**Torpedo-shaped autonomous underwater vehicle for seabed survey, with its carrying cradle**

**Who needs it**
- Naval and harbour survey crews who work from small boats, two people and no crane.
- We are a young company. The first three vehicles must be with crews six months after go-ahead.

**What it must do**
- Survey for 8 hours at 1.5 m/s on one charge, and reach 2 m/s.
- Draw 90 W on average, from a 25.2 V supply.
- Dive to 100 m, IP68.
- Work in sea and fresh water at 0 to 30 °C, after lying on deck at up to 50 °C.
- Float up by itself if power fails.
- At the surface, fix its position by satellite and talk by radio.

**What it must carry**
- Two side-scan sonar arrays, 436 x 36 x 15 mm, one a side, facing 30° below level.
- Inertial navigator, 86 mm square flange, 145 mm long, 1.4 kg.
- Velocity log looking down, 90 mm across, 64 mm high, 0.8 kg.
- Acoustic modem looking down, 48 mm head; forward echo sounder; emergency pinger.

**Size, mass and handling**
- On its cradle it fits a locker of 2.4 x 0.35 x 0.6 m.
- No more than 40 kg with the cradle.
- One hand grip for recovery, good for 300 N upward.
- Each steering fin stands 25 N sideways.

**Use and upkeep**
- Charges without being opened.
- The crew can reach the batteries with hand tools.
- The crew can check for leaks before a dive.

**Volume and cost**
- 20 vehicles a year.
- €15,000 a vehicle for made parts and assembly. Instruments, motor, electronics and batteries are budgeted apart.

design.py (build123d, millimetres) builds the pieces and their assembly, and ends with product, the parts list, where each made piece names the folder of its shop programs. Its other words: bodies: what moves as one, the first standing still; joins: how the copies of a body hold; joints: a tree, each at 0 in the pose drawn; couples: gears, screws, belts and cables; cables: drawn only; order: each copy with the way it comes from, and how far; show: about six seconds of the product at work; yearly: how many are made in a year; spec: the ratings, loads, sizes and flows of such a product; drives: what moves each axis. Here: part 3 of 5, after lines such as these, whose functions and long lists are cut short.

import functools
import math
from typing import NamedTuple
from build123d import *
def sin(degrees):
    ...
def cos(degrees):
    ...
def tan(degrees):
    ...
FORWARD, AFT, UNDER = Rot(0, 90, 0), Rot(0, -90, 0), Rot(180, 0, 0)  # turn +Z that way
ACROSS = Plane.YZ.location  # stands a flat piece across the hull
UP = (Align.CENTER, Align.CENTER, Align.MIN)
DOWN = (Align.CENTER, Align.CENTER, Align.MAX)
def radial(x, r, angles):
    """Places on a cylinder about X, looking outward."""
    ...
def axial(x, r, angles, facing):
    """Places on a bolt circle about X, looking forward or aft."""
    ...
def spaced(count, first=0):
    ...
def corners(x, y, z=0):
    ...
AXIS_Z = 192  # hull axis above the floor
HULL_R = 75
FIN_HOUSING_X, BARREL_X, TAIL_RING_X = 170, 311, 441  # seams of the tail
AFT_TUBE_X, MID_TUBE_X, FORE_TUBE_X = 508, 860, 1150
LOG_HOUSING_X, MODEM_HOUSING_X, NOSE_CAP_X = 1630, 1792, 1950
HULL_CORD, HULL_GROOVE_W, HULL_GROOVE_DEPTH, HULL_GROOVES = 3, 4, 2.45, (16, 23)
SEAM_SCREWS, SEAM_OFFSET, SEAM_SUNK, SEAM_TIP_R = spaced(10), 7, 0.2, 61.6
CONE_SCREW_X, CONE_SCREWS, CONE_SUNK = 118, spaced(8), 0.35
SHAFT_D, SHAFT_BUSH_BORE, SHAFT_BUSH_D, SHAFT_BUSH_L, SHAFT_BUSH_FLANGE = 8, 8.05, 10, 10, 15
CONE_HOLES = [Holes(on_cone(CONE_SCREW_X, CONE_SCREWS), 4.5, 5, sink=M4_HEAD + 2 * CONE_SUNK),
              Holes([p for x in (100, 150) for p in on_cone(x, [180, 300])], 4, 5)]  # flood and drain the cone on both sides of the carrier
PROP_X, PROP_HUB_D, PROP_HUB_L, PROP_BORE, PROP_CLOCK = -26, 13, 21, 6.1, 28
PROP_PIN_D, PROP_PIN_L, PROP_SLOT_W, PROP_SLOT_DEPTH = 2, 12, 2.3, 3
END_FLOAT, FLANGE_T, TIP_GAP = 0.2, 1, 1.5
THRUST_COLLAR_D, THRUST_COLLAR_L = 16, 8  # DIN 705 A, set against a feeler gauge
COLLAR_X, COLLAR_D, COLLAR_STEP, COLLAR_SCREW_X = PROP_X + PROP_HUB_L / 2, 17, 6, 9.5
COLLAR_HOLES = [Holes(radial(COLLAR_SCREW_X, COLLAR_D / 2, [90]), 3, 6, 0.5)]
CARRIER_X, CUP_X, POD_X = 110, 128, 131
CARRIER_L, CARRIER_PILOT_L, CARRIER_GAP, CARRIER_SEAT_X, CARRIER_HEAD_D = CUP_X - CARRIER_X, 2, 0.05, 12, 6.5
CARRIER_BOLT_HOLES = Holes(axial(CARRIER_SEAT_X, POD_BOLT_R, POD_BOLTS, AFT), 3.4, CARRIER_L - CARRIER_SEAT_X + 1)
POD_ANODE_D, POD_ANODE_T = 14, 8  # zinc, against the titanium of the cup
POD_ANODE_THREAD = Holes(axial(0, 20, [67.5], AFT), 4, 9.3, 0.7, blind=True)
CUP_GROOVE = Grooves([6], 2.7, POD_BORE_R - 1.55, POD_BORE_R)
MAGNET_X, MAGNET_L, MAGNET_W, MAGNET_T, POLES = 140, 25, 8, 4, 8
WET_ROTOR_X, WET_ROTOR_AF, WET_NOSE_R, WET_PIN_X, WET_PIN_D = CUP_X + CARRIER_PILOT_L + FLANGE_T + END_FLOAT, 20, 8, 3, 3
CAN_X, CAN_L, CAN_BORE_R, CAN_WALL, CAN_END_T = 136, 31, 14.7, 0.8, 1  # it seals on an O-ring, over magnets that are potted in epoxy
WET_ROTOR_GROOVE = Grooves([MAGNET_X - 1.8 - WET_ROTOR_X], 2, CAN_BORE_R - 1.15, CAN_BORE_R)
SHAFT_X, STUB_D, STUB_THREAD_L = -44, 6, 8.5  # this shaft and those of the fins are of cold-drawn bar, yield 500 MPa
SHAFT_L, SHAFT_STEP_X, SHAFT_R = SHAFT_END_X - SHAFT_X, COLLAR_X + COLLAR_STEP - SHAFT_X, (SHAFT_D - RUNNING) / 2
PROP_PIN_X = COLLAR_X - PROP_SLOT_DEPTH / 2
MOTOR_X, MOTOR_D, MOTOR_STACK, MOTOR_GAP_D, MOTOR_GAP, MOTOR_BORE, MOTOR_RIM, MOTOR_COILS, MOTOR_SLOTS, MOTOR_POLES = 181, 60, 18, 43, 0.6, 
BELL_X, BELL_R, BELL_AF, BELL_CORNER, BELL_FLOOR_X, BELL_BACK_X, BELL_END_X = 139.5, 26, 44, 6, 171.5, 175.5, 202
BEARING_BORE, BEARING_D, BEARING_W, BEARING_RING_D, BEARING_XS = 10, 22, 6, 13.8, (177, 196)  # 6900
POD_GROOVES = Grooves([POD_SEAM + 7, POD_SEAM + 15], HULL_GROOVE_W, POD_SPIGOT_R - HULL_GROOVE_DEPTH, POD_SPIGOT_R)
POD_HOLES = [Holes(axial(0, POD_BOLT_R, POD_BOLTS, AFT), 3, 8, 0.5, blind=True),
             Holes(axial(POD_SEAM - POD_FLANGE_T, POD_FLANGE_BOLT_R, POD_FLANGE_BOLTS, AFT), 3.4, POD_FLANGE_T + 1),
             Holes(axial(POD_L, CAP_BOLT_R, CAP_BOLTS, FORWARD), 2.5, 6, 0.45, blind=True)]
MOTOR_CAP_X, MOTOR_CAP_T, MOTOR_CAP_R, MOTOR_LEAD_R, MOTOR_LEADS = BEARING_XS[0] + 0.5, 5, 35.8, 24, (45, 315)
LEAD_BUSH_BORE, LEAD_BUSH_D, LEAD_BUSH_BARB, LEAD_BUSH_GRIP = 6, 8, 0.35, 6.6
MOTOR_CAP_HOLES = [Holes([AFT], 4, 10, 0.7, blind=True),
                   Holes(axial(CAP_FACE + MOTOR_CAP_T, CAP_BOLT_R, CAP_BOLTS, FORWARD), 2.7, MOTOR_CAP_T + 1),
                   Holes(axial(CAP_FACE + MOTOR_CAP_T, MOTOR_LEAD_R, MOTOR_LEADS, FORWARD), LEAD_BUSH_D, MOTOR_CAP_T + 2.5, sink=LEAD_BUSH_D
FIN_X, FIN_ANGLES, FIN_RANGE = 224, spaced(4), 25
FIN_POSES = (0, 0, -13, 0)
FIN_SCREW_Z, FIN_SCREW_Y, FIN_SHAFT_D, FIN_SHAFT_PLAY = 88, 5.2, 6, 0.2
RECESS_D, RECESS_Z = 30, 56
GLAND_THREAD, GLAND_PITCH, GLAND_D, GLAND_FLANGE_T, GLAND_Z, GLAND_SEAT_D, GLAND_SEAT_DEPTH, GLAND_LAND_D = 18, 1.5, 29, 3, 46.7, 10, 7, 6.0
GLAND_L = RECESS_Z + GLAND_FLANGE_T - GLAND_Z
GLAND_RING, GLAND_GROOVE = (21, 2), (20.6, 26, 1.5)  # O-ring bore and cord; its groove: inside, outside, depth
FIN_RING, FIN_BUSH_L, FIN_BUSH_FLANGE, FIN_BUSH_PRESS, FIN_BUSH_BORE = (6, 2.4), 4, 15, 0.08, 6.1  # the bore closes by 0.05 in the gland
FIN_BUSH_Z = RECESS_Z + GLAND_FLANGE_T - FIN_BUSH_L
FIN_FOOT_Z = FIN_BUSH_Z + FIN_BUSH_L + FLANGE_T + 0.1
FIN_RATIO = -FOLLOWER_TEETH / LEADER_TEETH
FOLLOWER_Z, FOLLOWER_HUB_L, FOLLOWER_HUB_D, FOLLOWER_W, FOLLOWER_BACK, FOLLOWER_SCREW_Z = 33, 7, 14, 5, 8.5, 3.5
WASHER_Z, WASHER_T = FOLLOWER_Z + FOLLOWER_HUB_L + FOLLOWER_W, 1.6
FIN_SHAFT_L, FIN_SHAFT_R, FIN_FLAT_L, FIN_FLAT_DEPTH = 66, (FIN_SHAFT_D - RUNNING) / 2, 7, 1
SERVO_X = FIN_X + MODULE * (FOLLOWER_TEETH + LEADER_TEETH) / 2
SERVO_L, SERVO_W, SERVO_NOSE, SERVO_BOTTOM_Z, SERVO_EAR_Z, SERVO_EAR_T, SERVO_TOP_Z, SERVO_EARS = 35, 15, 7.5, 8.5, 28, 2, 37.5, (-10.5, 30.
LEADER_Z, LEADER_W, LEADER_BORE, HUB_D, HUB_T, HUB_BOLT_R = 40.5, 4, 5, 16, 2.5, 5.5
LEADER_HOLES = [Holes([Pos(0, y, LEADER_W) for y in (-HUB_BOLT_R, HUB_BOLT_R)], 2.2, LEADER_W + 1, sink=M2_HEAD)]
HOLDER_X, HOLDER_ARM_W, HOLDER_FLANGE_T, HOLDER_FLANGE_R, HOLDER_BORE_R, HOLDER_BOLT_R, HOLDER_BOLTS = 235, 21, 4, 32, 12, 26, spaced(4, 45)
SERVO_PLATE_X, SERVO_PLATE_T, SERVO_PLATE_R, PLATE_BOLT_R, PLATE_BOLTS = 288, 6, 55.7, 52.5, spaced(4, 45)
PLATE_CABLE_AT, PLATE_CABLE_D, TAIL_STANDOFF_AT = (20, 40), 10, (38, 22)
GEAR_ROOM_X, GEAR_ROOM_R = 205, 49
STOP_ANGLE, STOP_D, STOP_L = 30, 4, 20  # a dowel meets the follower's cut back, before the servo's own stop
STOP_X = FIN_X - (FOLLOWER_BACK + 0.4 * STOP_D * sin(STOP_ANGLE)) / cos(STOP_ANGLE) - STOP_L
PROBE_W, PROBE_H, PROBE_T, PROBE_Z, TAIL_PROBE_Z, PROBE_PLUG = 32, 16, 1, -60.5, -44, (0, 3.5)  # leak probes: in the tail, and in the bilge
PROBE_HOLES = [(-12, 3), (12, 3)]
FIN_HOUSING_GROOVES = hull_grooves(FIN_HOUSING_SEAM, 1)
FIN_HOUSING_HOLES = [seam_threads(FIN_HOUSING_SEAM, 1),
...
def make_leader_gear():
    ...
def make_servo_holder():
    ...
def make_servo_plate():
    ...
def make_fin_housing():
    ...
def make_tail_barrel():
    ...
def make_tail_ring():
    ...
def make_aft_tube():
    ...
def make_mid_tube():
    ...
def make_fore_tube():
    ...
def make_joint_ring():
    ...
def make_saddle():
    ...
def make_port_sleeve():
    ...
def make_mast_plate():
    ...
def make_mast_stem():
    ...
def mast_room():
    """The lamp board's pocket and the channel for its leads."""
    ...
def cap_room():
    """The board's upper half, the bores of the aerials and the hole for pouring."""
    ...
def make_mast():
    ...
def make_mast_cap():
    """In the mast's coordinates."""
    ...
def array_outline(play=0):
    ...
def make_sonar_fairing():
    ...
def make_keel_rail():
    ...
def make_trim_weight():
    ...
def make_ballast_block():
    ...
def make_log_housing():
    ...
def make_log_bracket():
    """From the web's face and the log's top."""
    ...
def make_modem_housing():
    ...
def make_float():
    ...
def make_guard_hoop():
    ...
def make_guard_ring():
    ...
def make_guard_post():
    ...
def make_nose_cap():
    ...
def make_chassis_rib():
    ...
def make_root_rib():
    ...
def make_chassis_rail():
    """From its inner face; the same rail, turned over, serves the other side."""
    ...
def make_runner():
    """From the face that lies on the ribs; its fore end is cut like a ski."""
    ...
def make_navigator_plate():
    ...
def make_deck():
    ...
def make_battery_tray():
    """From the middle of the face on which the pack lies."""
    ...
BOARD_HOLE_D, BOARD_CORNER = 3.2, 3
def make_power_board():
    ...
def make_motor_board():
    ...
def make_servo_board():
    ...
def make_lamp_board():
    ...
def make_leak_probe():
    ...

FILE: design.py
# ================================================================ cradle
def cradle_outline():
    side, (valley_y, valley_z, valley_r), leg = CRADLE_W / 2, CRADLE_VALLEY, CRADLE_W / 2 - CRADLE_LEG_W
    top = lambda y: (y, PROFILE_Z + (HORN_TOP - (y - PROFILE_Y) * sin(PROFILE_TILT)) / cos(PROFILE_TILT))
    seat = (CRADLE_SEAT_Y, -math.sqrt(CRADLE_SEAT_R**2 - CRADLE_SEAT_Y**2))
    with BuildSketch() as outline:
        Polygon((0, CRADLE_ARCH_Z), (leg - CRADLE_ARCH_CHAMFER, CRADLE_ARCH_Z), (leg, CRADLE_ARCH_Z - CRADLE_ARCH_CHAMFER), (leg, CRADLE_FOOT_Z), (side, CRADLE_FOOT_Z),
                top(side), top(HORN_Y), (valley_y, valley_z), (seat[0] + 6, seat[1] - 5), seat, (0, seat[1]), align=None)
        fillet(outline.vertices().sort_by_distance((valley_y, valley_z))[0], valley_r)
        for corner in ((leg - CRADLE_ARCH_CHAMFER, CRADLE_ARCH_Z), (leg, CRADLE_ARCH_Z - CRADLE_ARCH_CHAMFER)):
            fillet(outline.vertices().sort_by_distance(corner)[0], 8)
        mirror(about=Plane.YZ)
        Circle(CRADLE_SEAT_R, mode=Mode.SUBTRACT)
        SlotOverall(-2 * CRADLE_NOTCH_Z, CRADLE_NOTCH_W, rotation=90, mode=Mode.SUBTRACT)  # clears the keel
        mouth = CRADLE_NOTCH_W / 2 + NOTCH_LEAD_IN[0]
        with Locations((0, 1 - CRADLE_SEAT_R)):
            Polygon(*[(way * y, z) for way in (1, -1) for y, z in ((CRADLE_NOTCH_W / 2, -NOTCH_LEAD_IN[1]), (mouth + NOTCH_LEAD_IN[0], NOTCH_LEAD_IN[1]))[::way]], align=None, mode=Mode.SUBTRACT)
        for way in (-1, 1):
            add(hand_hole(way), mode=Mode.SUBTRACT)
    return outline.sketch


def hand_hole(way):
    with BuildSketch() as window:
        Polygon(*[(way * y, z) for y, z in HAND_HOLE][::way], align=None)
        offset(amount=HAND_HOLE_R)
    return window.sketch


POCKET_PLAY, POCKET_RELIEF_R = 0.2, 3.2


def rail_pocket():
    with BuildSketch() as pocket:
        Rectangle(PROFILE_SIZE + POCKET_PLAY, PROFILE_SIZE + POCKET_PLAY)
        with Locations(*corners(*[(PROFILE_SIZE + POCKET_PLAY) / 2 - POCKET_RELIEF_R + 0.6] * 2)):
            Circle(POCKET_RELIEF_R)
    return pocket.sketch


def make_cradle_end():
    """From its outer face, with the hull's axis at the origin."""
    with BuildPart() as end:
        extrude(cradle_outline(), CRADLE_T, dir=(0, 0, 1))
        for way in (-1, 1):
            extrude(Pos(0, 0, CRADLE_T) * profile_frame(way) * rail_pocket(), -PROFILE_SUNK, mode=Mode.SUBTRACT)
        with Locations(*SIDE_SCREWS):
            Cylinder(SIDE_SCREW_WELL_D / 2, 20, align=UP, mode=Mode.SUBTRACT)
        drill(SIDE_SCREW_HOLES, *CRADLE_HOLES)
    return end.part


def profile_section():
    half, floor = PROFILE_SIZE / 2, PROFILE_SIZE / 2 - SLOT_DEPTH
    slot = [(half + 1, SLOT_W / 2), (half - SLOT_LIP, SLOT_W / 2), (half - SLOT_LIP, SLOT_INNER_W / 2), (SLOT_INNER_W / 2 + 1.1, SLOT_INNER_W / 2), (floor, floor - 1.1)]
    with BuildSketch() as section:
        RectangleRounded(PROFILE_SIZE, PROFILE_SIZE, 2)
        with PolarLocations(0, 4):
            Polygon(*slot, *[(x, -y) for x, y in slot[::-1]], align=None, mode=Mode.SUBTRACT)
        Circle(PROFILE_BORE / 2, mode=Mode.SUBTRACT)
    return section.sketch


def make_cradle_rail():
    with BuildPart() as rail:
        extrude(profile_section(), PROFILE_L)
    return rail.part


# ================================================================ bought pieces
def hexagon(across_flats):
    with BuildSketch() as section:
        RegularPolygon(across_flats / 2, 6, major_radius=False)
    return section.sketch


@functools.cache
def make_screw(standard, d, length):
    """ISO 10642, 4762, 7380 or 4026."""
    cap_r = {2.5: 2.25, 3: 2.75, 4: 3.5, 5: 4.25}.get(d, d)
    key = {"ISO10642": 0.62, "ISO4762": 0.8, "ISO7380": 0.62, "ISO4026": 0.5}[standard] * d
    head = {"ISO10642": [(0, 0), (1.12 * d, 0), (d / 2, -0.62 * d)],
            "ISO4762": [(0, d), (cap_r - 0.1 * d, d), (cap_r, 0.9 * d), (cap_r, 0), (d / 2, 0)],
            "ISO7380": [(0, 0.55 * d), (0.4 * d, 0.55 * d), (0.72 * d, 0.37 * d), (0.95 * d, 0.08 * d), (0.95 * d, 0), (d / 2, 0)],
            "ISO4026": [(0, 0), (d / 2, 0)]}[standard]
    with BuildPart() as screw:
        with BuildSketch(Plane.XZ):
            Polygon(*head, (d / 2, 0.1 * d - length), (0.4 * d, -length), (0, -length), align=None)
        revolve(axis=Axis.Z)
        extrude(Pos(0, 0, head[0][1]) * hexagon(key), -0.42 * d, mode=Mode.SUBTRACT)
    return screw.part


def make_ear_screw():
    with BuildPart() as screw:
        Cylinder(2.1, 1.8, align=UP)
        Cylinder(1.1, 4.8, align=DOWN)
        with Locations((0, 0, -4.8)):
            Cone(0.2, 1.1, 1.7, align=DOWN)
    return screw.part


def make_locknut():
    with BuildPart() as nut:
        extrude(hexagon(5.5), 2.4)
        Cylinder(2.6, 4, align=UP)
        Hole(1.5)
    return nut.part


def make_dome_nut():
    with BuildPart() as nut:
        extrude(hexagon(10), 4.8)
        Cylinder(4.75, 12, align=UP)
        fillet(nut.edges().group_by(Axis.Z)[-1], 4.5)
        Cylinder(3, 7.2, align=UP, mode=Mode.SUBTRACT)
    return nut.part


def make_washer(bore, outside, thickness):
    with BuildPart() as washer:
        Cylinder(outside / 2, thickness, align=UP)
        Hole(bore / 2)
    return washer.part


def make_pin(d, length):
    with BuildPart() as pin:
        Cylinder(d / 2, length, align=UP)
        chamfer(pin.edges().filter_by(GeomType.CIRCLE), d / 10)
    return pin.part


def make_diamond_pin():
    """A round shank, and a head that is relieved to two lands on Y."""
    with BuildPart() as pin:
        Cylinder(DIAMOND_SHANK_D / 2, DOWEL_L / 2, align=UP)
        with Locations((0, 0, DOWEL_L / 2)):
            Cylinder(DIAMOND_D / 2, DIAMOND_L, align=UP)
        chamfer([pin.edges().filter_by(GeomType.CIRCLE).sort_by(Axis.Z)[end] for end in (0, -1)], DOWEL_D / 10)
        tip = math.sqrt(DIAMOND_D**2 - DIAMOND_LAND**2) / 2 + DIAMOND_LAND / 2 / tan(DIAMOND_ANGLE / 2)
        with BuildSketch(Plane.XY.offset(DOWEL_L / 2)):
            Circle(DOWEL_D)
            Polygon((tip * tan(DIAMOND_ANGLE / 2), 0), (0, tip), (-tip * tan(DIAMOND_ANGLE / 2), 0), (0, -tip), align=None, mode=Mode.SUBTRACT)
        extrude(amount=DIAMOND_L, mode=Mode.SUBTRACT)
    return pin.part


def make_spring_pin(d, length):
    """ISO 8752, as it sits in its hole; the slot lies in the line of the load."""
    with BuildPart() as pin:
        add(make_pin(d, length))
        Hole(0.3 * d)
        with Locations((0, d / 2, 0)):
            Box(0.12 * d, d, length, align=UP, mode=Mode.SUBTRACT)
    return pin.part


def make_o_ring(bore, cord):
    with BuildPart() as ring:
        Torus((bore + cord) / 2, cord / 2)
    return ring.part


def make_flanged_bush(bore, outside, length, flange):
    with BuildPart() as bush:
        Cylinder(outside / 2, length - FLANGE_T, align=DOWN)
        chamfer(bush.edges().group_by(Axis.Z)[0], 0.3)
        Cylinder(flange / 2, FLANGE_T, align=UP)
        Hole(bore / 2)
    return bush.part


def make_snap_bush(grip):
    """From the face on which its flange seats; four slits let its barbs pass the hole."""
    bore, r, tip = LEAD_BUSH_BORE / 2, LEAD_BUSH_D / 2, -grip - 1.6
    with BuildPart() as bush:
        with BuildSketch(Plane.XZ):
            Polygon((bore, FLANGE_T), (bore, tip), (r - 0.3, tip), (r + LEAD_BUSH_BARB, -grip), (r, -grip), (r, 0), (r + 1.5, 0), (r + 1.5, FLANGE_T), align=None)
        revolve(axis=Axis.Z)
        with Locations(*[Pos(0, 0, -1) * Rot(0, 0, a) for a in (0, 90)]):
            Box(3 * r, 1, -tip, align=DOWN, mode=Mode.SUBTRACT)
    return bush.part


def make_thrust_collar():
    with BuildPart() as collar:
        add(make_washer(SHAFT_D, THRUST_COLLAR_D, THRUST_COLLAR_L))
        with Locations(THRUST_SCREW):
            Cylinder(2, THRUST_COLLAR_D / 2, align=DOWN, mode=Mode.SUBTRACT)
    return collar.part


def make_magnet_potting():
    """What the rotor's flats and the magnets leave of the can."""
    with BuildPart() as potting:
        with BuildSketch(Plane.YZ):
            Circle(CAN_BORE_R)
            RegularPolygon(WET_ROTOR_AF / 2, POLES, major_radius=False, rotation=180 / POLES, mode=Mode.SUBTRACT)
        extrude(amount=CAN_X + CAN_L - CAN_END_T - MAGNET_X)
        with Locations(*radial(0, WET_ROTOR_AF / 2, spaced(POLES))):
            add(make_magnet(), mode=Mode.SUBTRACT)
    return potting.part


def make_mast_potting():
    """In the mast's coordinates: all that board and aerials leave of mast, cap and stem."""
    with BuildPart() as potting:
        add(mast_room())
        split(bisect_by=Plane.XY.offset(MAST_SOCKET_DEPTH))
        add(cap_room())
        with Locations((0, 0, MAST_SOCKET_DEPTH)):
            Cylinder(STEM_BORE / 2, STEM_L - 1, align=DOWN)
        with Locations(MAST.inverse() * LAMP_BOARD):
            Box(LAMP_BOARD_W, LAMP_BOARD_BELOW + LAMP_BOARD_ABOVE, BOARD_T + LAMP_PARTS_H, align=UP, mode=Mode.SUBTRACT)  # the board with its parts, and the resin between them
        for u, d, length in ((HELIX_U, HELIX_D, HELIX_L), (STUB_U, STUB_AERIAL_D, STUB_AERIAL_L)):
            with Locations(MAST_FRAME * Pos(u, 0, LAMP_BOARD_ABOVE)):
                add(make_aerial(d, length), mode=Mode.SUBTRACT)
    return potting.part


def make_loom_socket():
    with BuildPart() as connector:
        Cylinder(LOOM_THREAD / 2, LOOM_STUD_L, align=DOWN)
        extrude(hexagon(LOOM_AF), LOOM_HEX_L)
        Cylinder(LOOM_THREAD / 2, LOOM_HEX_L + LOOM_NOSE_L, align=UP)
    return connector.part


def make_loom_plug():
    """With its coupling ring, from the socket's hexagon."""
    with BuildPart() as plug:
        Cylinder(LOOM_AF / 2, LOOM_PLUG_L, align=UP)
        chamfer(plug.edges().group_by(Axis.Z)[-1], 2)
        Cylinder(LOOM_THREAD / 2, LOOM_NOSE_L + 1, align=UP, mode=Mode.SUBTRACT)
    return plug.part


def make_standoff(length, stud=0):
    with BuildPart() as standoff:
        extrude(hexagon(5.5), length)
        if stud:
            Cylinder(1.5, stud, align=DOWN)
        with Locations((0, 0, length)):
            Cylinder(1.5, min(length - 0.5, 8) if stud else length, align=DOWN, mode=Mode.SUBTRACT)
    return standoff.part


def make_magnet():
    with BuildPart() as magnet:
        Box(MAGNET_L, MAGNET_W, MAGNET_T, align=(Align.MIN, Align.CENTER, Align.MIN))
    return magnet.part


def make_motor_stator():
    with BuildPart() as stack:
        Cylinder(MOTOR_D / 2, MOTOR_STACK, align=UP)
        Hole(MOTOR_GAP_D / 2)
        with PolarLocations(MOTOR_GAP_D / 2, MOTOR_SLOTS):
            Box(2.4, 1.2, MOTOR_STACK, align=UP, mode=Mode.SUBTRACT)
    return stack.part


def make_motor_winding():
    """The coil ends on one face of the stack."""
    with BuildPart() as winding:
        Cylinder(MOTOR_D / 2 - MOTOR_RIM, MOTOR_COILS, align=UP)
        Hole(MOTOR_GAP_D / 2 + 1.3)
        chamfer(winding.edges().group_by(Axis.Z)[-1], 1.2)
        with Locations((0, 0, MOTOR_COILS)):
            with PolarLocations((MOTOR_D + MOTOR_GAP_D) / 4, MOTOR_SLOTS):
                Box(10, 0.9, 1.5 * MOTOR_COILS, mode=Mode.SUBTRACT)
    return winding.part


def make_hall_board():
    with BuildPart() as board:
        Cylinder(MOTOR_D / 2 - MOTOR_RIM, 1.2, align=UP)
        Hole(MOTOR_GAP_D / 2 + 0.4)
        split(bisect_by=Plane.XZ.offset(-4))
    return board.part


def make_motor_rotor():
    outer = MOTOR_GAP_D / 2 - MOTOR_GAP
    with BuildPart() as rotor:
        Cylinder(outer, MOTOR_STACK + 4, align=UP)
        Hole(MOTOR_BORE / 2)
        with PolarLocations(outer, MOTOR_POLES):
            Box(4, 0.5, MOTOR_STACK + 4, align=UP, mode=Mode.SUBTRACT)
    return rotor.part


def make_servo_case():
    """About its output, from the underside of its ears."""
    middle = SERVO_L / 2 - SERVO_NOSE
    with BuildPart() as case:
        with BuildSketch(Plane.XY.offset(SERVO_BOTTOM_Z - SERVO_EAR_Z)):
            with Locations((middle, 0)):
                RectangleRounded(SERVO_L, SERVO_W, 1)
        extrude(amount=SERVO_TOP_Z - SERVO_BOTTOM_Z)
        with BuildSketch():
            with Locations((middle, 0)):
                RectangleRounded(SERVO_EARS[1] - SERVO_EARS[0] + 6, SERVO_W, 2)
            with Locations(*[(x, 0) for x in SERVO_EARS]):
                Circle(1.25, mode=Mode.SUBTRACT)
        extrude(amount=SERVO_EAR_T)
        with Locations((0, 0, SERVO_TOP_Z - SERVO_EAR_Z)):
            Hole(3, 5)
    return case.part


def make_servo_output():
    """Spline and aluminium hub, from the hub's face."""
    with BuildPart() as output:
        Cylinder(2.95, LEADER_Z - SERVO_TOP_Z + 4.9, align=DOWN)
        Cylinder(HUB_D / 2, HUB_T, align=DOWN)
        Cylinder(LEADER_BORE / 2 - 0.02, 2, align=UP)
        with Locations((0, -HUB_BOLT_R), (0, HUB_BOLT_R)):
            Hole(1, HUB_T)
    return output.part


PORT_STEM_L, WEB_STEM_L, PORT_HEAD_H, SEAL_T = 10, 22, 7, 1.5
ARRAY_PLUG_D, ARRAY_PLUG_L, SONAR_SOCKET_L, NOSE_PLUG_L = 8, 11, 4, 16


def make_port_fitting(stem_l, body_d, body_l, mouth=0):
    """An M10 x 1 fitting with a hexagon of 16: wet-mate connector, pressure sensor, relief valve or vacuum plug."""
    with BuildPart() as fitting:
        Cylinder(5, stem_l, align=DOWN)
        extrude(hexagon(16), PORT_HEAD_H)
        Cylinder(body_d / 2, PORT_HEAD_H + body_l, align=UP)
        if mouth:
            with Locations((0, 0, PORT_HEAD_H + body_l)):
                Hole(mouth / 2, ARRAY_PLUG_L - 1)
    return fitting.part


SOCKET_STUD_L, SOCKET_HEX_L, SOCKET_BODY_D, SOCKET_BODY_L, SLEEVE_D, SLEEVE_L, PULL_L = 14, 8, 24, 20, 33, 52, 66
SLEEVE_RINGS = (13, 22, 35, 44)


def make_charge_socket():
    with BuildPart() as connector:
        Cylinder(SOCKET_THREAD / 2, SOCKET_STUD_L, align=DOWN)
        extrude(hexagon(19), SOCKET_HEX_L)
        with Locations((0, 0, SOCKET_HEX_L)):
            Cylinder(SOCKET_BODY_D / 2, SOCKET_BODY_L, align=UP)
    return connector.part


def make_shorting_plug():
    """With its locking sleeve, from the socket's hexagon."""
    with BuildPart() as plug:
        Cylinder(SLEEVE_D / 2, SLEEVE_L, align=UP)
        fillet(plug.edges().filter_by(GeomType.CIRCLE), 2)
        with Locations(*[(0, 0, z) for z in SLEEVE_RINGS]):
            Torus(SLEEVE_D / 2, 0.5, mode=Mode.SUBTRACT)
        with Locations((0, 0, SLEEVE_L)):
            Cylinder(SLEEVE_D / 2 - 3.5, 4, align=DOWN, mode=Mode.SUBTRACT)
        with Locations((0, 0, SLEEVE_L - 4)):
            Cone(9, 4.5, 12, align=UP)
            Cylinder(4.5, PULL_L + 4, align=UP)
        with Locations((0, 0, SLEEVE_L + PULL_L)):
            Sphere(7)
        Cylinder(SOCKET_BODY_D / 2, SOCKET_BODY_L + 1, align=UP, mode=Mode.SUBTRACT)
    return plug.part


def make_aerial(d, length):
    with BuildPart() as aerial:
        Cylinder(d / 2, length, align=UP)
        fillet(aerial.edges().group_by(Axis.Z)[-1], 2)
    return aerial.part


def make_sonar_array():
    with BuildPart() as array:
        extrude(array_outline(0.2), ARRAY_T)
        with Locations((SONAR_PORT_X - SONAR_X, 0, 0)):
            Cylinder(ARRAY_PLUG_D / 2, ARRAY_PLUG_L, align=DOWN)  # plugs into the hull's socket as the bar goes on
    return array.part


def make_velocity_log():
    """From its top; four transducers look down and out."""
    height = LOG_TOP_Z - LOG_FACE_Z
    with BuildPart() as log:
        Cylinder(LOG_D / 2, height, align=DOWN)
        chamfer(log.edges().group_by(Axis.Z)[0], 3)
        Cylinder(8, LOG_BOSS_H, align=UP)
        with Locations((0, 0, -height)):
            with PolarLocations(22, 4):
                Cylinder(14, 1, align=UP, mode=Mode.SUBTRACT)
        with Locations(*[Pos(x, y, -height) * UNDER for x, y in LOG_BOLT_XYS]):
            CounterBoreHole(2.25, 4, height - LOG_BOLT_SEAT, height)
    return log.part


def make_modem():
    """From the face on which its flange seats."""
    with BuildPart() as modem:
        Cylinder(MODEM_HEAD_D / 2, MODEM_SEAT_Z - MODEM_FACE_Z, align=DOWN)
        fillet(modem.edges().group_by(Axis.Z)[0], 5)
        Cylinder(GUARD_D / 2, MODEM_FLANGE_T, align=DOWN)
        Cylinder(MODEM_BODY_D / 2, MODEM_TOP_Z - MODEM_SEAT_Z, align=UP)
        with Locations(*GUARD_XYS):
            Hole(2.25, MODEM_FLANGE_T)
    return modem.part


SOUNDER_FLANGE_T, SOUNDER_BODY_L = 4, 45


def make_echo_sounder():
    with BuildPart() as sounder:
        Cylinder(SOUNDER_D / 2 - 0.1, NOSE_L - NOSE_FLOOR_X - 0.5, align=DOWN)
        Cylinder(SOUNDER_BOLT_R + 4, SOUNDER_FLANGE_T, align=UP)
        Cylinder(14, SOUNDER_BODY_L, align=UP)
        with PolarLocations(SOUNDER_BOLT_R, len(SOUNDER_BOLTS), SOUNDER_BOLTS[0]):
            Hole(1.7, SOUNDER_FLANGE_T)
    return sounder.part


def make_pinger():
    with BuildPart() as pinger:
        Cylinder(8, 64, align=UP)
        Cylinder(2.5, 10, align=DOWN)
    return pinger.part


def make_navigator():
    with BuildPart() as navigator:
        with BuildSketch():
            RectangleRounded(NAVIGATOR_FLANGE, NAVIGATOR_FLANGE, 6)
        extrude(amount=NAVIGATOR_FLANGE_T)
        with BuildSketch():
            RectangleRounded(NAVIGATOR_SIZE, NAVIGATOR_SIZE, 20)
        extrude(amount=NAVIGATOR_L)
        with Locations((0, NAVIGATOR_SOCKET[0])):
            Cylinder(7, NAVIGATOR_SOCKET[1], align=DOWN)  # its socket
        with Locations(*NAVIGATOR_SCREWS):
            Hole(2, NAVIGATOR_FLANGE_T)
        with Locations((-DOWEL_Y, 0), (DOWEL_Y, 0)):
            Hole(DOWEL_D / 2 + 0.01, 7)
    return navigator.part


def make_battery_pack():
    with BuildPart() as pack:
        Box(PACK_L, PACK_W, PACK_H, align=UP)
        fillet(pack.edges().filter_by(Axis.X), 5)
    return pack.part


def make_pack_strap():
    with BuildPart() as strap:
        with BuildSketch(Plane.YZ):
            with Locations((0, (PACK_H - TRAY_T) / 2)):
                RectangleRounded(PACK_W + 2, PACK_H + TRAY_T + 2, 5)
                RectangleRounded(PACK_W, PACK_H + TRAY_T, 4, mode=Mode.SUBTRACT)
        extrude(amount=STRAP_W / 2, both=True)
    return strap.part


CARD_PLUG_Y, CARD_PLUG_H, CARD_PLUG_XS, SINK_SIZE, SINK_H, FAN_SIZE, FAN_T, FAN_PITCH = 36, 8, (-27, -9, 9, 27), 46, 10, 40, 10, 32


def make_card(kind):
    """A bought 96 x 90 card with four keyed sockets along each side: under a heat sink, or under screening cans."""
    with BuildPart() as card:
        with BuildSketch():
            RectangleRounded(CARD_L, CARD_W, BOARD_CORNER)
            with Locations(*corners(*CARD_HOLE_AT)):
                Circle(BOARD_HOLE_D / 2, mode=Mode.SUBTRACT)
        extrude(amount=BOARD_T)
        with Locations(*[(x, way * CARD_PLUG_Y, BOARD_T) for x in CARD_PLUG_XS for way in (-1, 1)]):
            Box(13, 7, CARD_PLUG_H, align=UP)
        with Locations((0, 0, BOARD_T)):
            if kind == "computer":
                Box(SINK_SIZE, SINK_SIZE, SINK_H, align=UP)
                with Locations((0, 0, 2)):
                    with GridLocations(0, 4, 1, 7):
                        Box(SINK_SIZE, 2.4, SINK_H, align=UP, mode=Mode.SUBTRACT)
                with Locations(*corners(FAN_PITCH / 2, FAN_PITCH / 2, SINK_H)):
                    Hole(1.5, SINK_H - 2)
            else:
                with GridLocations(36, 26, 2, 2):
                    Box(30, 20, {"radio": 4, "sonar": 12}[kind], align=UP)
    return card.part


def make_fan():
    with BuildPart() as fan:
        with BuildSketch():
            RectangleRounded(FAN_SIZE, FAN_SIZE, 3)
            Circle(FAN_SIZE / 2 - 1.3, mode=Mode.SUBTRACT)
            Circle(10)
            with Locations(*corners(FAN_PITCH / 2, FAN_PITCH / 2)):
                Circle(1.75, mode=Mode.SUBTRACT)
        extrude(amount=FAN_T)
        with Locations((0, 0, FAN_T / 2)):
            with PolarLocations(14.3, 7):
                Box(9.6, 9, 0.8, rotation=(40, 0, 0))
    return fan.part


FOOT_SEAT = 2.8


def make_rubber_foot():
    with BuildPart() as foot:
        with BuildSketch():
            RectangleRounded(20, 20, 3)
        extrude(amount=FOOT_H, taper=8)
        with Locations((0, 0, FOOT_H)):
            CounterBoreHole(2.15, 4.5, FOOT_H - FOOT_SEAT)
    return foot.part


NUT_T, NUT_RIB = 3.1, 1.3


def make_slot_nut(d):
    """From the underside of the slot's lips; the slot runs along X."""
    with BuildPart() as nut:
        Box(8, 10, NUT_T, align=DOWN)
        chamfer(nut.edges().filter_by(Axis.X).group_by(Axis.Z)[0], 1)
        Box(8, 5.8, NUT_RIB, align=UP)
        Hole(d / 2)
    return nut.part


def make_seat_pad():
    """From the cradle's seat; its ribbed stem is drawn at the size of its hole."""
    with BuildPart() as pad:
        Cylinder(PAD_D / 2, PAD_T, align=UP)
        fillet(pad.edges().group_by(Axis.Z)[-1], 1)
        Cylinder(PAD_STEM_D / 2, PAD_STEM_L, align=DOWN)
    return pad.part


def make_strap_loop():
    """Round a cradle rail."""
    reach = (STRAP_LOOP_SIZE / 2 - STRAP_LOOP_R) * math.sqrt(2)
    bends = [(reach * cos(a), reach * sin(a)) for a in spaced(4, 45 - PROFILE_TILT)]
    with BuildPart() as loop:
        with BuildSketch():
            Polygon(*bends, align=None)
            offset(amount=STRAP_LOOP_R)
            offset(amount=-WEBBING_T, mode=Mode.SUBTRACT)
        extrude(amount=WEBBING_W / 2, both=True)
    return loop.part


def make_lashing_strap():
    with BuildPart() as strap:
        with BuildSketch(Plane.XZ):
            with BuildLine() as middle:
                Line((-STRAP_BIGHT[0][0], 0), STRAP_BIGHT[0])
                RadiusArc(STRAP_BIGHT[0], STRAP_BIGHT[1], 6.8)
                Spline(*STRAP_BIGHT[1:], tangents=((-0.47, -0.88), (1, 0.4)))
            trace(middle.line, WEBBING_T)
        extrude(amount=WEBBING_W / 2, both=True)
    return strap.part


# ================================================================ places in the product
def at(x, y=0, z=0):
    """A place given from the tail cone's tip."""
    return Pos(x, y, AXIS_Z + z)


def seated(origin, holes, proud=0, only=slice(None)):
    """Places for the screws of a hole pattern, whose heads bear so far above the mouths."""
    return [origin * place * Pos(0, 0, proud) for place in holes.places[only]]


def ringed(origin, grooves):
    return [origin * Pos(x, 0, 0) * FORWARD for x in grooves.middles]


def seam(x, way):
    return [at(0) * p for p in radial(x + way * SEAM_OFFSET, HULL_R - SEAM_SUNK, SEAM_SCREWS)]


SPIN = Rot(PROP_CLOCK, 0, 0)
THRUST_COLLAR = at(CARRIER_X - FLANGE_T - END_FLOAT) * SPIN * AFT
THRUST_SCREW = Pos(THRUST_COLLAR_D / 2, 0, THRUST_COLLAR_L / 2) * FORWARD  # on the collar
POD_ANODE = seated(at(CARRIER_X), POD_ANODE_THREAD)[0]
FINS = [at(FIN_X) * Rot(a, 0, 0) for a in FIN_ANGLES]  # top, starboard, bottom, port

SERVOS = [at(SERVO_X) * Rot(a, 0, 0) for a in FIN_ANGLES]
HELMS = [p * Rot(0, 0, a) for p, a in zip(FINS, FIN_POSES)]  # what turns with a fin
HUBS = [p * Rot(0, 0, a * FIN_RATIO) * Pos(0, 0, LEADER_Z) for p, a in zip(SERVOS, FIN_POSES)]  # what turns with a servo
SONARS = [at(SONAR_X) * Rot(a, 0, 0) * Pos(0, 0, HULL_R) for a in SONAR_ANGLES]
SADDLE = at(MAST_X, 0, HULL_R)
MAST = SADDLE * Pos(0, 0, SADDLE_H + MAST_PLATE_T)
STEM = SADDLE * Pos(0, 0, SADDLE_H - STEM_BELOW) * AFT
SOCKET = SADDLE * Pos(SOCKET_X - SEAL_T, 0, SOCKET_Z) * AFT
PORT_SLEEVE = SADDLE * Pos(SOCKET_PORT_X, 0, 0) * AFT
LAMP_BOARD = MAST * MAST_FRAME * Pos(0, LAMP_BOARD_Y + BOARD_T / 2, (LAMP_BOARD_ABOVE - LAMP_BOARD_BELOW) / 2) * Rot(90, 0, 0)
KEEL = at(KEEL_X) * UNDER * Pos(0, 0, HULL_R)
WEB = [at(LOG_HOUSING_X) * p for p in LOG_HOUSING_HOLES[2].places]
PORTS = seated(at(AFT_TUBE_X), SONAR_PORTS) + WEB + seated(at(TAIL_RING_X), VENT_PORT)
MODEM = at(MODEM_X, 0, MODEM_SEAT_Z)
GUARD = MODEM * Pos(0, 0, -MODEM_FLANGE_T - GUARD_POST_L - 2 * GUARD_T)
SERVO_PLATE = at(SERVO_PLATE_X) * ACROSS
TAIL_POSTS = [SERVO_PLATE * p for p in corners(*TAIL_STANDOFF_AT)]
ROOT_RIB, *RIBS = [at(x) * ACROSS for x in RIB_XS]
RAILS = [at(RAIL_X, way * (RAIL_Y - RAIL_T / 2), RAIL_MIDDLE) * Rot(-way * 90, 0, 0) for way in (-1, 1)]  # starboard, port
RUNNERS = [at(CHASSIS_X, way * RUNNER_Y, RIB_FLOOR_Z) for way in (-1, 1)]
NAVIGATOR_PLATE = at(NAVIGATOR_PLATE_X) * ACROSS
NAVIGATOR = at(NAVIGATOR_PLATE_X, 0, NAVIGATOR_Z) * Rot(0, 0, 180) * ACROSS
PIN_PAIRS = [[seated(NAVIGATOR_PLATE, holes)[0] * UNDER for holes in NAVIGATOR_PLATE_HOLES[1:3]],  # for the navigator
             [seated(at(LOG_HOUSING_X), holes, -DOWEL_L / 2)[0] for holes in LOG_HOUSING_HOLES[5:7]]]  # for its plate
HULL_SOCKET, NOSE_SOCKET = at(RAIL_X, 0, HULL_SOCKET_Z) * FORWARD, at(NAVIGATOR_PLATE_X, 0, NOSE_SOCKET_Z) * AFT
DECKS = [at(x, 0, RAIL_TOP) for x in BAY_XS]
PACKS = [at(x, 0, PACK_Z) for x in BAY_XS]
SONAR_CARD, RADIO_CARD, MAIN_CARD, PAYLOAD_CARD = [at(BAY_XS[bay] + way * SITE_X, 0, CARD_Z) for bay in (0, 2) for way in (-1, 1)]
POWER_BOARD = at(BAY_XS[1], 0, CARD_Z)
FAN = MAIN_CARD * Pos(0, 0, BOARD_T + SINK_H)
TAIL_PROBE = at(SERVO_PLATE_X + SERVO_PLATE_T, 0, TAIL_PROBE_Z) * ACROSS
PROBES = [TAIL_PROBE, at(CHASSIS_X, 0, PROBE_Z) * ACROSS, at(NAVIGATOR_PLATE_X, 0, PROBE_Z) * Rot(0, 0, 180) * ACROSS]
CRADLE_ENDS = [at(CRADLE_XS[0]) * ACROSS, at(CRADLE_XS[1]) * Rot(0, 0, 180) * ACROSS]
PROFILES = [at(PROFILE_X) * ACROSS * profile_frame(way) for way in (-1, 1)]  # starboard, port
SPARE_WEIGHTS = [PROFILES[0] * Pos(0, -PROFILE_SIZE / 2, x - PROFILE_X) * Rot(90, 0, 0) * Rot(0, 0, 90) for x in SPARE_WEIGHT_XS]
WEIGHTS = [KEEL * Pos(x - KEEL_X, 0, KEEL_T) for x in KEEL_WEIGHT_XS] + SPARE_WEIGHTS
HULL_ANODE, *BALLAST = [KEEL * Pos(x - KEEL_X, 0, KEEL_T) for x in (HULL_ANODE_X, *BALLAST_XS)]
ALONG_SLOT = Rot(0, 0, 90)

if __name__ == "__main__":
    fin, fin_shaft, gland, fin_bush, follower, leader = make_fin(), make_fin_shaft(), make_fin_gland(), make_fin_bush(), make_follower_gear(), make_leader_gear()
    servo_case, servo_output, ear_screw, locknut, magnet, winding = make_servo_case(), make_servo_output(), make_ear_screw(), make_locknut(), make_magnet(), make_motor_winding()
    shaft_bush, lead_bush = make_flanged_bush(SHAFT_BUSH_BORE, SHAFT_BUSH_D, SHAFT_BUSH_L, SHAFT_BUSH_FLANGE), make_snap_bush(LEAD_BUSH_GRIP)
    joint_ring, fairing, array, weight, ballast, guard_post = make_joint_ring(), make_sonar_fairing(), make_sonar_array(), make_trim_weight(), make_ballast_block(), make_guard_post()
    rib, rail, deck, tray, pack, pack_strap, probe = make_chassis_rib(), make_chassis_rail(), make_deck(), make_battery_tray(), make_battery_pack(), make_pack_strap(), make_leak_probe()
    cradle_end, cradle_rail, foot, seat_pad, rail_nut, weight_nut = make_cradle_end(), make_cradle_rail(), make_rubber_foot(), make_seat_pad(), make_slot_nut(5), make_slot_nut(4)
    inner_ring, outer_ring = make_washer(BEARING_BORE, BEARING_RING_D, BEARING_W), make_washer(BEARING_RING_D + 0.2, BEARING_D, BEARING_W)
    hull_ring, pod_ring, gland_ring, fin_ring, stem_ring = make_o_ring(137, HULL_CORD), make_o_ring(67, HULL_CORD), make_o_ring(*GLAND_RING), make_o_ring(*FIN_RING), make_o_ring(13.5, 1.5)
    thrust_washer, port_seal, dowel, diamond_pin = make_washer(6.4, 12, WASHER_T), make_washer(10.7, 16, SEAL_T), make_pin(DOWEL_D, DOWEL_L), make_diamond_pin()
    sonar_socket, nose_connector = make_port_fitting(PORT_STEM_L, 14, SONAR_SOCKET_L, ARRAY_PLUG_D + 0.2), make_port_fitting(WEB_STEM_L, 13, NOSE_PLUG_L)
    short_post, long_post, card_post, computer = make_standoff(TAIL_STANDOFFS[0]), make_standoff(TAIL_STANDOFFS[1], 6), make_standoff(CARD_STANDOFF, 6), make_card("computer")
    runner, stop_pin, sleeve_ring, loom_socket, loom_plug = make_runner(), make_pin(STOP_D, STOP_L), make_o_ring(9.5, 1.5), make_loom_socket(), make_loom_plug()
    strap_loop, lashing_strap = make_strap_loop(), make_lashing_strap()
    assembly = Compound(children=[
        at(PROP_X) * SPIN * make_propeller(),  # Propeller-1
        at(COLLAR_X) * SPIN * make_propeller_collar(),  # Propeller collar-1
        at(SHAFT_X) * SPIN * make_propeller_shaft(),  # Propeller shaft-1
        at(PROP_PIN_X) * SPIN * Pos(0, 0, -PROP_PIN_L / 2) * make_spring_pin(PROP_PIN_D, PROP_PIN_L),  # Drive pin-1
        at(PROP_X - PROP_HUB_L / 2) * AFT * make_washer(6.4, 12, 1.6),  # Propeller washer-1
        at(PROP_X - PROP_HUB_L / 2 - 1.6) * AFT * make_dome_nut(),  # Dome nut-1
        seated(at(COLLAR_X) * SPIN, COLLAR_HOLES[0], SHAFT_R + 4 - COLLAR_D / 2)[0] * make_screw("ISO4026", 3, 4),  # Collar screw-1
        at(0) * make_tail_cone(),  # Tail cone-1
        *[p * make_screw("ISO10642", 4, 10) for p in seated(at(0), CONE_HOLES[0], -CONE_SUNK)],  # Cone screw
        *[p * shaft_bush for p in (at(0) * AFT, at(CUP_X + CARRIER_PILOT_L) * FORWARD, at(CARRIER_X) * AFT)],  # Shaft bush
        THRUST_COLLAR * make_thrust_collar(),  # Thrust collar-1
        THRUST_COLLAR * THRUST_SCREW * Pos(0, 0, SHAFT_R + 5 - THRUST_COLLAR_D / 2) * make_screw("ISO4026", 4, 5),  # Thrust screw-1
        at(CARRIER_X) * make_bush_carrier(),  # Bush carrier-1
        *[p * make_screw("ISO4762", 3, 16) for p in seated(at(CARRIER_X), CARRIER_BOLT_HOLES)],  # Carrier screw
        POD_ANODE * make_washer(4.3, POD_ANODE_D, POD_ANODE_T),  # Pod anode-1
        POD_ANODE * Pos(0, 0, POD_ANODE_T) * make_screw("ISO4762", 4, 16),  # Pod anode screw-1
        at(CUP_X) * make_barrier_cup(),  # Barrier cup-1
        ringed(at(CUP_X), CUP_GROOVE)[0] * make_o_ring(50.5, 2),  # Cup O-ring-1
        at(WET_ROTOR_X) * SPIN * make_wet_rotor(),  # Wet rotor-1
        at(WET_ROTOR_X + WET_PIN_X) * SPIN * Pos(0, 0, -WET_NOSE_R) * make_spring_pin(WET_PIN_D, 2 * WET_NOSE_R),  # Rotor pin-1
        *[at(0) * SPIN * p * magnet for p in radial(MAGNET_X, WET_ROTOR_AF / 2, spaced(POLES))],  # Inner magnet
        at(CAN_X) * make_rotor_can(),  # Rotor can-1
        ringed(at(WET_ROTOR_X), WET_ROTOR_GROOVE)[0] * make_o_ring(27, 1.5),  # Can O-ring-1
        at(MAGNET_X) * SPIN * make_magnet_potting(),  # Magnet potting-1
        at(BELL_X) * SPIN * make_rotor_bell(),  # Rotor bell-1
        *[at(0) * SPIN * p * magnet for p in radial(MAGNET_X, BELL_AF / 2 - MAGNET_T, spaced(POLES))],  # Outer magnet
        *[at(x) * FORWARD * inner_ring for x in BEARING_XS],  # Bearing inner ring
        *[at(x) * FORWARD * outer_ring for x in BEARING_XS],  # Bearing outer ring
        at(BEARING_XS[0] + BEARING_W) * FORWARD * make_bearing_spacer(),  # Bearing spacer-1
        at(BEARING_XS[0]) * AFT * make_washer(4.3, 12, 1),  # Axle washer-1
        at(BEARING_XS[0] - 1) * AFT * make_screw("ISO7380", 4, 10),  # Axle screw-1
        at(MOTOR_X - 2) * FORWARD * make_motor_rotor(),  # Motor rotor-1
        at(MOTOR_X) * FORWARD * make_motor_stator(),  # Motor stator-1
        *[p * winding for p in (at(MOTOR_X) * AFT, at(MOTOR_X + MOTOR_STACK) * FORWARD)],  # Motor winding
        at(MOTOR_X + MOTOR_STACK + MOTOR_COILS) * FORWARD * make_hall_board(),  # Hall board-1
        at(POD_X) * make_motor_pod(),  # Motor pod-1
        *[p * pod_ring for p in ringed(at(POD_X), POD_GROOVES)],  # Pod O-ring
        *[p * make_screw("ISO4762", 3, 12) for p in seated(at(POD_X), POD_HOLES[1])],  # Pod screw
        at(MOTOR_CAP_X) * make_motor_cap(),  # Motor cap-1
        *[p * make_screw("ISO4762", 2.5, 10) for p in seated(at(MOTOR_CAP_X), MOTOR_CAP_HOLES[1])],  # Motor cap screw
        *[p * lead_bush for p in seated(at(MOTOR_CAP_X), MOTOR_CAP_HOLES[2]) + seated(NAVIGATOR_PLATE, NAVIGATOR_PLATE_HOLES[-1])],  # Lead bush
        at(FIN_HOUSING_X) * make_fin_housing(),  # Fin housing-1
        *[p * stop_pin for p in seated(at(FIN_HOUSING_X), FIN_HOUSING_HOLES[3], STOP_X - GEAR_ROOM_X)],  # Stop pin
        HELMS[0] * Pos(0, 0, FIN_FOOT_Z) * fin,  # Red fin-1
        *[p * Pos(0, 0, FIN_FOOT_Z) * fin for p in HELMS[1:]],  # Black fin
        *[p * Pos(0, -FIN_SCREW_Y, FIN_SCREW_Z) * Rot(90, 0, 0) * make_screw("ISO10642", 3, 8) for p in HELMS],  # Fin screw
        *[p * Pos(0, 0, FOLLOWER_Z) * Rot(0, 0, 180) * AFT * fin_shaft for p in HELMS],  # Fin shaft
        *[p * Pos(0, 0, GLAND_Z) * AFT * gland for p in FINS],  # Fin gland
        *[p * Pos(0, 0, RECESS_Z - GLAND_GROOVE[2] / 2) * gland_ring for p in FINS],  # Gland O-ring
        *[p * Pos(0, 0, (GLAND_Z + GLAND_L - GLAND_SEAT_DEPTH + FIN_BUSH_Z) / 2) * fin_ring for p in FINS],  # Fin shaft O-ring
        *[p * Pos(0, 0, FIN_BUSH_Z) * AFT * fin_bush for p in FINS],  # Fin bush
        *[p * Pos(0, 0, WASHER_Z) * thrust_washer for p in FINS],  # Thrust washer
        *[p * Pos(0, 0, FOLLOWER_Z) * follower for p in HELMS],  # Follower gear
        *[p * Pos(FIN_SHAFT_D / 2 - FIN_FLAT_DEPTH + 5, 0, FOLLOWER_Z + FOLLOWER_SCREW_Z) * FORWARD * make_screw("ISO4026", 3, 5) for p in HELMS],  # Follower screw
        *[p * Pos(0, 0, SERVO_EAR_Z) * servo_case for p in SERVOS],  # Servo case
        *[p * servo_output for p in HUBS],  # Servo output
        *[p * leader for p in HUBS],  # Leader gear
        *[p * make_screw("ISO10642", 2, 6) for hub in HUBS for p in seated(hub, LEADER_HOLES[0])],  # Leader screw
        *[p * Pos(x, 0, SERVO_EAR_Z + SERVO_EAR_T) * ear_screw for p in SERVOS for x in SERVO_EARS],  # Servo screw
        at(HOLDER_X) * make_servo_holder(),  # Servo holder-1
        SERVO_PLATE * make_servo_plate(),  # Servo plate-1
        *[at(0) * p * make_screw("ISO4762", 3, 16) for p in axial(SERVO_PLATE_X - HOLDER_FLANGE_T, HOLDER_BOLT_R, HOLDER_BOLTS, AFT)],  # Holder screw
        *[at(0) * p * locknut for p in axial(SERVO_PLATE_X + SERVO_PLATE_T, HOLDER_BOLT_R, HOLDER_BOLTS, FORWARD)],  # Holder nut
        *[at(0) * p * make_screw("ISO4762", 3, 16) for p in axial(SERVO_PLATE_X + SERVO_PLATE_T, PLATE_BOLT_R, PLATE_BOLTS, FORWARD)],  # Core screw
        *[p * UNDER * make_screw("ISO4762", 3, 12) for p in TAIL_POSTS],  # Standoff screw
        *[p * Pos(0, 0, SERVO_PLATE_T) * short_post for p in TAIL_POSTS],  # Servo board standoff
        at(SERVO_BOARD_X) * ACROSS * make_servo_board(),  # Servo board-1
        *[p * Pos(0, 0, SERVO_BOARD_X + BOARD_T - SERVO_PLATE_X) * long_post for p in TAIL_POSTS],  # Motor board standoff
        at(MOTOR_BOARD_X) * ACROSS * make_motor_board(),  # Motor board-1
        *[p * Pos(0, 0, MOTOR_BOARD_X + BOARD_T - SERVO_PLATE_X) * make_screw("ISO7380", 3, 6) for p in TAIL_POSTS],  # Motor board screw
        at(BARREL_X) * make_tail_barrel(),  # Tail barrel-1
        at(TAIL_RING_X) * make_tail_ring(),  # Tail ring-1
        *[p * hull_ring for p in ringed(at(FIN_HOUSING_X), FIN_HOUSING_GROOVES) + ringed(at(BARREL_X), BARREL_GROOVES) + ringed(at(TAIL_RING_X), TAIL_RING_GROOVES)],  # Hull O-ring
        *[p * hull_ring for x in (MID_TUBE_X, FORE_TUBE_X) for p in ringed(at(x), JOINT_RING_GROOVES)],  # Hull O-ring
        *[p * hull_ring for p in ringed(at(LOG_HOUSING_X), LOG_HOUSING_GROOVES)],  # Hull O-ring
        *[p * make_screw("ISO10642", 4, 12) for x in (BARREL_X, TAIL_RING_X, AFT_TUBE_X) for p in seam(x, 1)],  # Seam screw
        *[p * make_screw("ISO10642", 4, 12) for x in (LOG_HOUSING_X, MODEM_HOUSING_X, NOSE_CAP_X) for p in seam(x, -1)],  # Seam screw
        at(AFT_TUBE_X) * make_aft_tube(),  # Aft tube-1
        at(MID_TUBE_X) * make_mid_tube(),  # Mid tube-1
        at(FORE_TUBE_X) * make_fore_tube(),  # Fore tube-1
        *[at(x) * joint_ring for x in (MID_TUBE_X, FORE_TUBE_X)],  # Joint ring
        PORT_SLEEVE * make_port_sleeve(),  # Port sleeve-1
        *[p * sleeve_ring for p in ringed(PORT_SLEEVE, PORT_SLEEVE_GROOVES)],  # Sleeve O-ring
        SADDLE * make_saddle(),  # Saddle-1
        *[p * make_screw("ISO10642", 5, 20) for p in seated(SADDLE, SADDLE_HOLES[1], -SADDLE_SUNK)],  # Saddle screw
        SOCKET * make_charge_socket(),  # Charge socket-1
        SOCKET * Pos(0, 0, -SEAL_T) * make_washer(12.7, 18, SEAL_T),  # Socket seal-1
        SOCKET * Pos(0, 0, SOCKET_HEX_L) * make_shorting_plug(),  # Shorting plug-1
        STEM * make_mast_stem(),  # Mast stem-1
        *[p * stem_ring for p in ringed(STEM, STEM_GROOVES)],  # Stem O-ring
        SADDLE * Pos(0, 0, SADDLE_H) * make_mast_plate(),  # Mast plate-1
        *[MAST * Pos(x, y, 0) * make_screw("ISO4762", 4, 10) for x, y in MAST_SCREWS],  # Mast screw
        MAST * make_mast(),  # Mast-1
        MAST * make_mast_cap(),  # Mast cap-1
        LAMP_BOARD * make_lamp_board(),  # Lamp board-1
        MAST * MAST_FRAME * Pos(HELIX_U, 0, LAMP_BOARD_ABOVE) * make_aerial(HELIX_D, HELIX_L),  # Helix aerial-1
        MAST * MAST_FRAME * Pos(STUB_U, 0, LAMP_BOARD_ABOVE) * make_aerial(STUB_AERIAL_D, STUB_AERIAL_L),  # Stub aerial-1
        MAST * make_mast_potting(),  # Mast potting-1
        *[p * fairing for p in SONARS],  # Sonar fairing
        *[s * holes.places[0] * make_screw("ISO4762", 4, 25) for s in SONARS for holes in SONAR_HOLES],  # Sonar screw
        *[p * Pos(0, 0, SONAR_H - ARRAY_T) * array for p in SONARS],  # Sonar array
        *[p * port_seal for p in PORTS],  # Port seal
        *[p * Pos(0, 0, SEAL_T) * sonar_socket for p in PORTS[:2]],  # Sonar socket
        *[p * Pos(0, 0, SEAL_T) * nose_connector for p in PORTS[2:5]],  # Nose connector
        PORTS[5] * Pos(0, 0, SEAL_T) * make_port_fitting(WEB_STEM_L, 14, 12),  # Pressure sensor-1
        PORTS[6] * Pos(0, 0, SEAL_T) * make_port_fitting(WEB_STEM_L, 14, 9),  # Relief valve-1
        PORTS[7] * Pos(0, 0, SEAL_T) * make_port_fitting(PORT_STEM_L, 12, 0),  # Vacuum plug-1
        KEEL * make_keel_rail(),  # Keel rail-1
        *[p * make_screw("ISO10642", 4, 10) for p in seated(KEEL, KEEL_HOLES[0], -KEEL_SUNK)],  # Keel screw
        *[p * weight for p in WEIGHTS],  # Trim weight
        *[p * make_screw("ISO10642", 4, 14) for w in WEIGHTS for p in seated(w, WEIGHT_HOLES[0], -WEIGHT_SUNK)],  # Weight screw
        *[p * ballast for p in BALLAST],  # Ballast block
        *[p * make_screw("ISO10642", 4, 25) for b in BALLAST for p in seated(b, BALLAST_HOLES[0], -BALLAST_SUNK)],  # Ballast screw
        HULL_ANODE * make_trim_weight(),  # Hull anode-1
        *[p * make_screw("ISO10642", 4, 14) for p in seated(HULL_ANODE, WEIGHT_HOLES[0], -WEIGHT_SUNK)],  # Hull anode screw
        at(LOG_HOUSING_X) * make_log_housing(),  # Log housing-1
        at(LOG_HOUSING_X + WEB_T, 0, LOG_TOP_Z) * make_log_bracket(),  # Log bracket-1
        *[p * make_screw("ISO4762", 4, 12) for p in seated(at(LOG_HOUSING_X), LOG_HOUSING_HOLES[3], BRACKET_T)],  # Bracket screw

        at(LOG_X, 0, LOG_TOP_Z) * make_velocity_log(),  # Velocity log-1
        *[at(LOG_X + x, y, LOG_TOP_Z - LOG_BOLT_SEAT) * UNDER * make_screw("ISO4762", 4, 16) for x, y in LOG_BOLT_XYS],  # Log screw
        at(MODEM_HOUSING_X) * make_modem_housing(),  # Modem housing-1
        MODEM * make_modem(),  # Acoustic modem-1
        at(FLOAT_X) * make_float(),  # Float-1
        MODEM * Pos(0, 0, -MODEM_FLANGE_T - GUARD_T) * make_guard_hoop(),  # Guard hoop-1
        *[GUARD * Pos(x, y, GUARD_T) * guard_post for x, y in GUARD_XYS],  # Guard post
        GUARD * make_guard_ring(),  # Guard ring-1
        *[GUARD * Pos(x, y, 0) * UNDER * make_screw("ISO4762", 4, 60) for x, y in GUARD_XYS],  # Guard screw
        at(NOSE_CAP_X) * make_nose_cap(),  # Nose cap-1
        at(NOSE_CAP_X + NOSE_FLOOR_X) * AFT * make_echo_sounder(),  # Echo sounder-1
        *[p * make_screw("ISO4762", 3, 10) for p in seated(at(NOSE_CAP_X), NOSE_HOLES[2], SOUNDER_FLANGE_T)],  # Sounder screw
        seated(at(NOSE_CAP_X), NOSE_HOLES[3])[0] * make_pinger(),  # Pinger-1
        ROOT_RIB * make_root_rib(),  # Root rib-1
        *[p * rib for p in RIBS],  # Chassis rib
        *[p * UNDER * make_screw("ISO4762", 4, 25) for p in seated(at(TAIL_RING_X), CHASSIS_BOLT_HOLES, -TAIL_RING_FLANGE_T)],  # Chassis screw
        *[p * rail for p in RAILS],  # Chassis rail
        *[p * make_screw("ISO10642", 4, 20) for r in RAILS for p in seated(r, RAIL_HOLES[0])],  # Rail screw
        *[p * make_screw("ISO10642", 4, 20) for p in seated(ROOT_RIB, ROOT_RIB_HOLES[0], -SEAM_SUNK)],  # Root screw
        *[p * runner for p in RUNNERS],  # Runner
        *[p * make_screw("ISO10642", 3, 14) for r in RUNNERS for p in seated(r, RUNNER_HOLES, -RUNNER_SUNK)],  # Runner screw
        HULL_SOCKET * loom_socket,  # Hull socket-1
        HULL_SOCKET * Pos(0, 0, LOOM_HEX_L) * loom_plug,  # Hull plug-1
        NAVIGATOR_PLATE * make_navigator_plate(),  # Navigator plate-1
        *[p * make_screw("ISO4762", 4, 16) for p in seated(at(LOG_HOUSING_X), LOG_HOUSING_HOLES[4], NAVIGATOR_PLATE_T)],  # Plate screw
        NAVIGATOR * make_navigator(),  # Inertial navigator-1
        *[pair[0] * dowel for pair in PIN_PAIRS],  # Navigator dowel
        *[pair[1] * diamond_pin for pair in PIN_PAIRS],  # Diamond pin
        *[p * make_screw("ISO10642", 4, 14) for p in seated(NAVIGATOR_PLATE, NAVIGATOR_PLATE_HOLES[0], -SEAM_SUNK)],  # Navigator screw
        NOSE_SOCKET * loom_socket,  # Nose socket-1
        NOSE_SOCKET * Pos(0, 0, LOOM_HEX_L) * loom_plug,  # Nose plug-1
        *[p * tray for p in PACKS],  # Battery tray
        *[p * pack for p in PACKS],  # Battery pack
        *[p * Pos(way * STRAP_X, 0, 0) * pack_strap for p in PACKS for way in (-1, 1)],  # Pack strap
        *[at(x, 0, RAIL_BOTTOM - TRAY_T) * p * UNDER * make_screw("ISO7380", 3, 8) for x in BAY_XS for p in corners(HANGER_X, RAIL_Y)],  # Tray screw
        *[p * deck for p in DECKS],  # Deck
        *[d * p * make_screw("ISO7380", 3, 8) for d in DECKS for p in corners(HANGER_X, RAIL_Y, DECK_T)],  # Deck screw
        *[d * p * card_post for d in DECKS for p in DECK_STUDS],  # Card standoff
        *[d * p * Pos(0, 0, CARD_STANDOFF + BOARD_T) * make_screw("ISO7380", 3, 6) for d in DECKS for p in DECK_STUDS],  # Card screw
        SONAR_CARD * make_card("sonar"),  # Sonar card-1
        RADIO_CARD * make_card("radio"),  # Radio card-1
        POWER_BOARD * make_power_board(),  # Power board-1
        MAIN_CARD * computer,  # Main computer-1
        PAYLOAD_CARD * computer,  # Payload computer-1
        FAN * make_fan(),  # Fan-1
        *[FAN * p * make_screw("ISO7380", 3, 16) for p in corners(FAN_PITCH / 2, FAN_PITCH / 2, FAN_T)],  # Fan screw
        *[p * probe for p in PROBES],  # Leak probe
        *[p * Pos(x, y, PROBE_T) * make_screw("ISO7380", 3, 6) for p in PROBES for x, y in PROBE_HOLES],  # Probe screw
        *[p * cradle_end for p in CRADLE_ENDS],  # Cradle end
        *[p * cradle_rail for p in PROFILES],  # Cradle rail
        *[e * p * make_screw("ISO10642", 5, 25) for e in CRADLE_ENDS for p in HORN_SCREWS],  # Horn screw
        *[e * p * make_screw("ISO4762", 5, 16) for e in CRADLE_ENDS for p in SIDE_SCREWS],  # Side screw
        *[e * p * Pos(0, 0, PROFILE_SIZE / 2 - SLOT_LIP - HORN_TOP) * ALONG_SLOT * rail_nut for e in CRADLE_ENDS for p in HORN_SCREWS],  # Rail nut
        *[e * p * Pos(0, 0, PROFILE_SIZE / 2 - SLOT_LIP - SIDE_SCREW_SEAT) * rail_nut for e in CRADLE_ENDS for p in SIDE_SCREWS],  # Rail nut
        *[p * weight_nut for w in SPARE_WEIGHTS for p in seated(w, WEIGHT_HOLES[0], -WEIGHT_T - SLOT_LIP)],  # Weight nut
        *[e * p * foot for e in CRADLE_ENDS for p in FOOT_PLACES],  # Rubber foot
        *[e * p * Pos(0, 0, FOOT_SEAT) * make_screw("ISO4762", 4, 16) for e in CRADLE_ENDS for p in FOOT_PLACES],  # Foot screw
        *[e * p * seat_pad for e in CRADLE_ENDS for p in PAD_PLACES],  # Seat pad
        *[at(x, -PROFILE_Y, PROFILE_Z) * ACROSS * strap_loop for x in STRAP_LOOP_XS],  # Strap loop
        *[at(x, -PROFILE_Y, PROFILE_Z - (STRAP_LOOP_SIZE + WEBBING_T) / 2) * Rot(0, 0, turn) * lashing_strap for x, turn in zip(STRAP_LOOP_XS, (180, 0))],  # Lashing strap
    ])


# ================================================================ the product
def made(folder, material, finish, **more):
    return {"folder": folder, "material": material, "finish": finish, **more}


def bought(name, material, finish, grams, *threads, **more):
    return {"bought": name, "material": material, "finish": finish, "grams": grams, **({"threads": list(threads)} if threads else {}), **more}


def stainless(name):
    return {"bought": name, "material": "stainless steel 316", "finish": "stainless steel"}


def nitrile(size):
    return {"bought": f"ORING {size}", "material": "rubber NBR", "finish": "black rubber"}
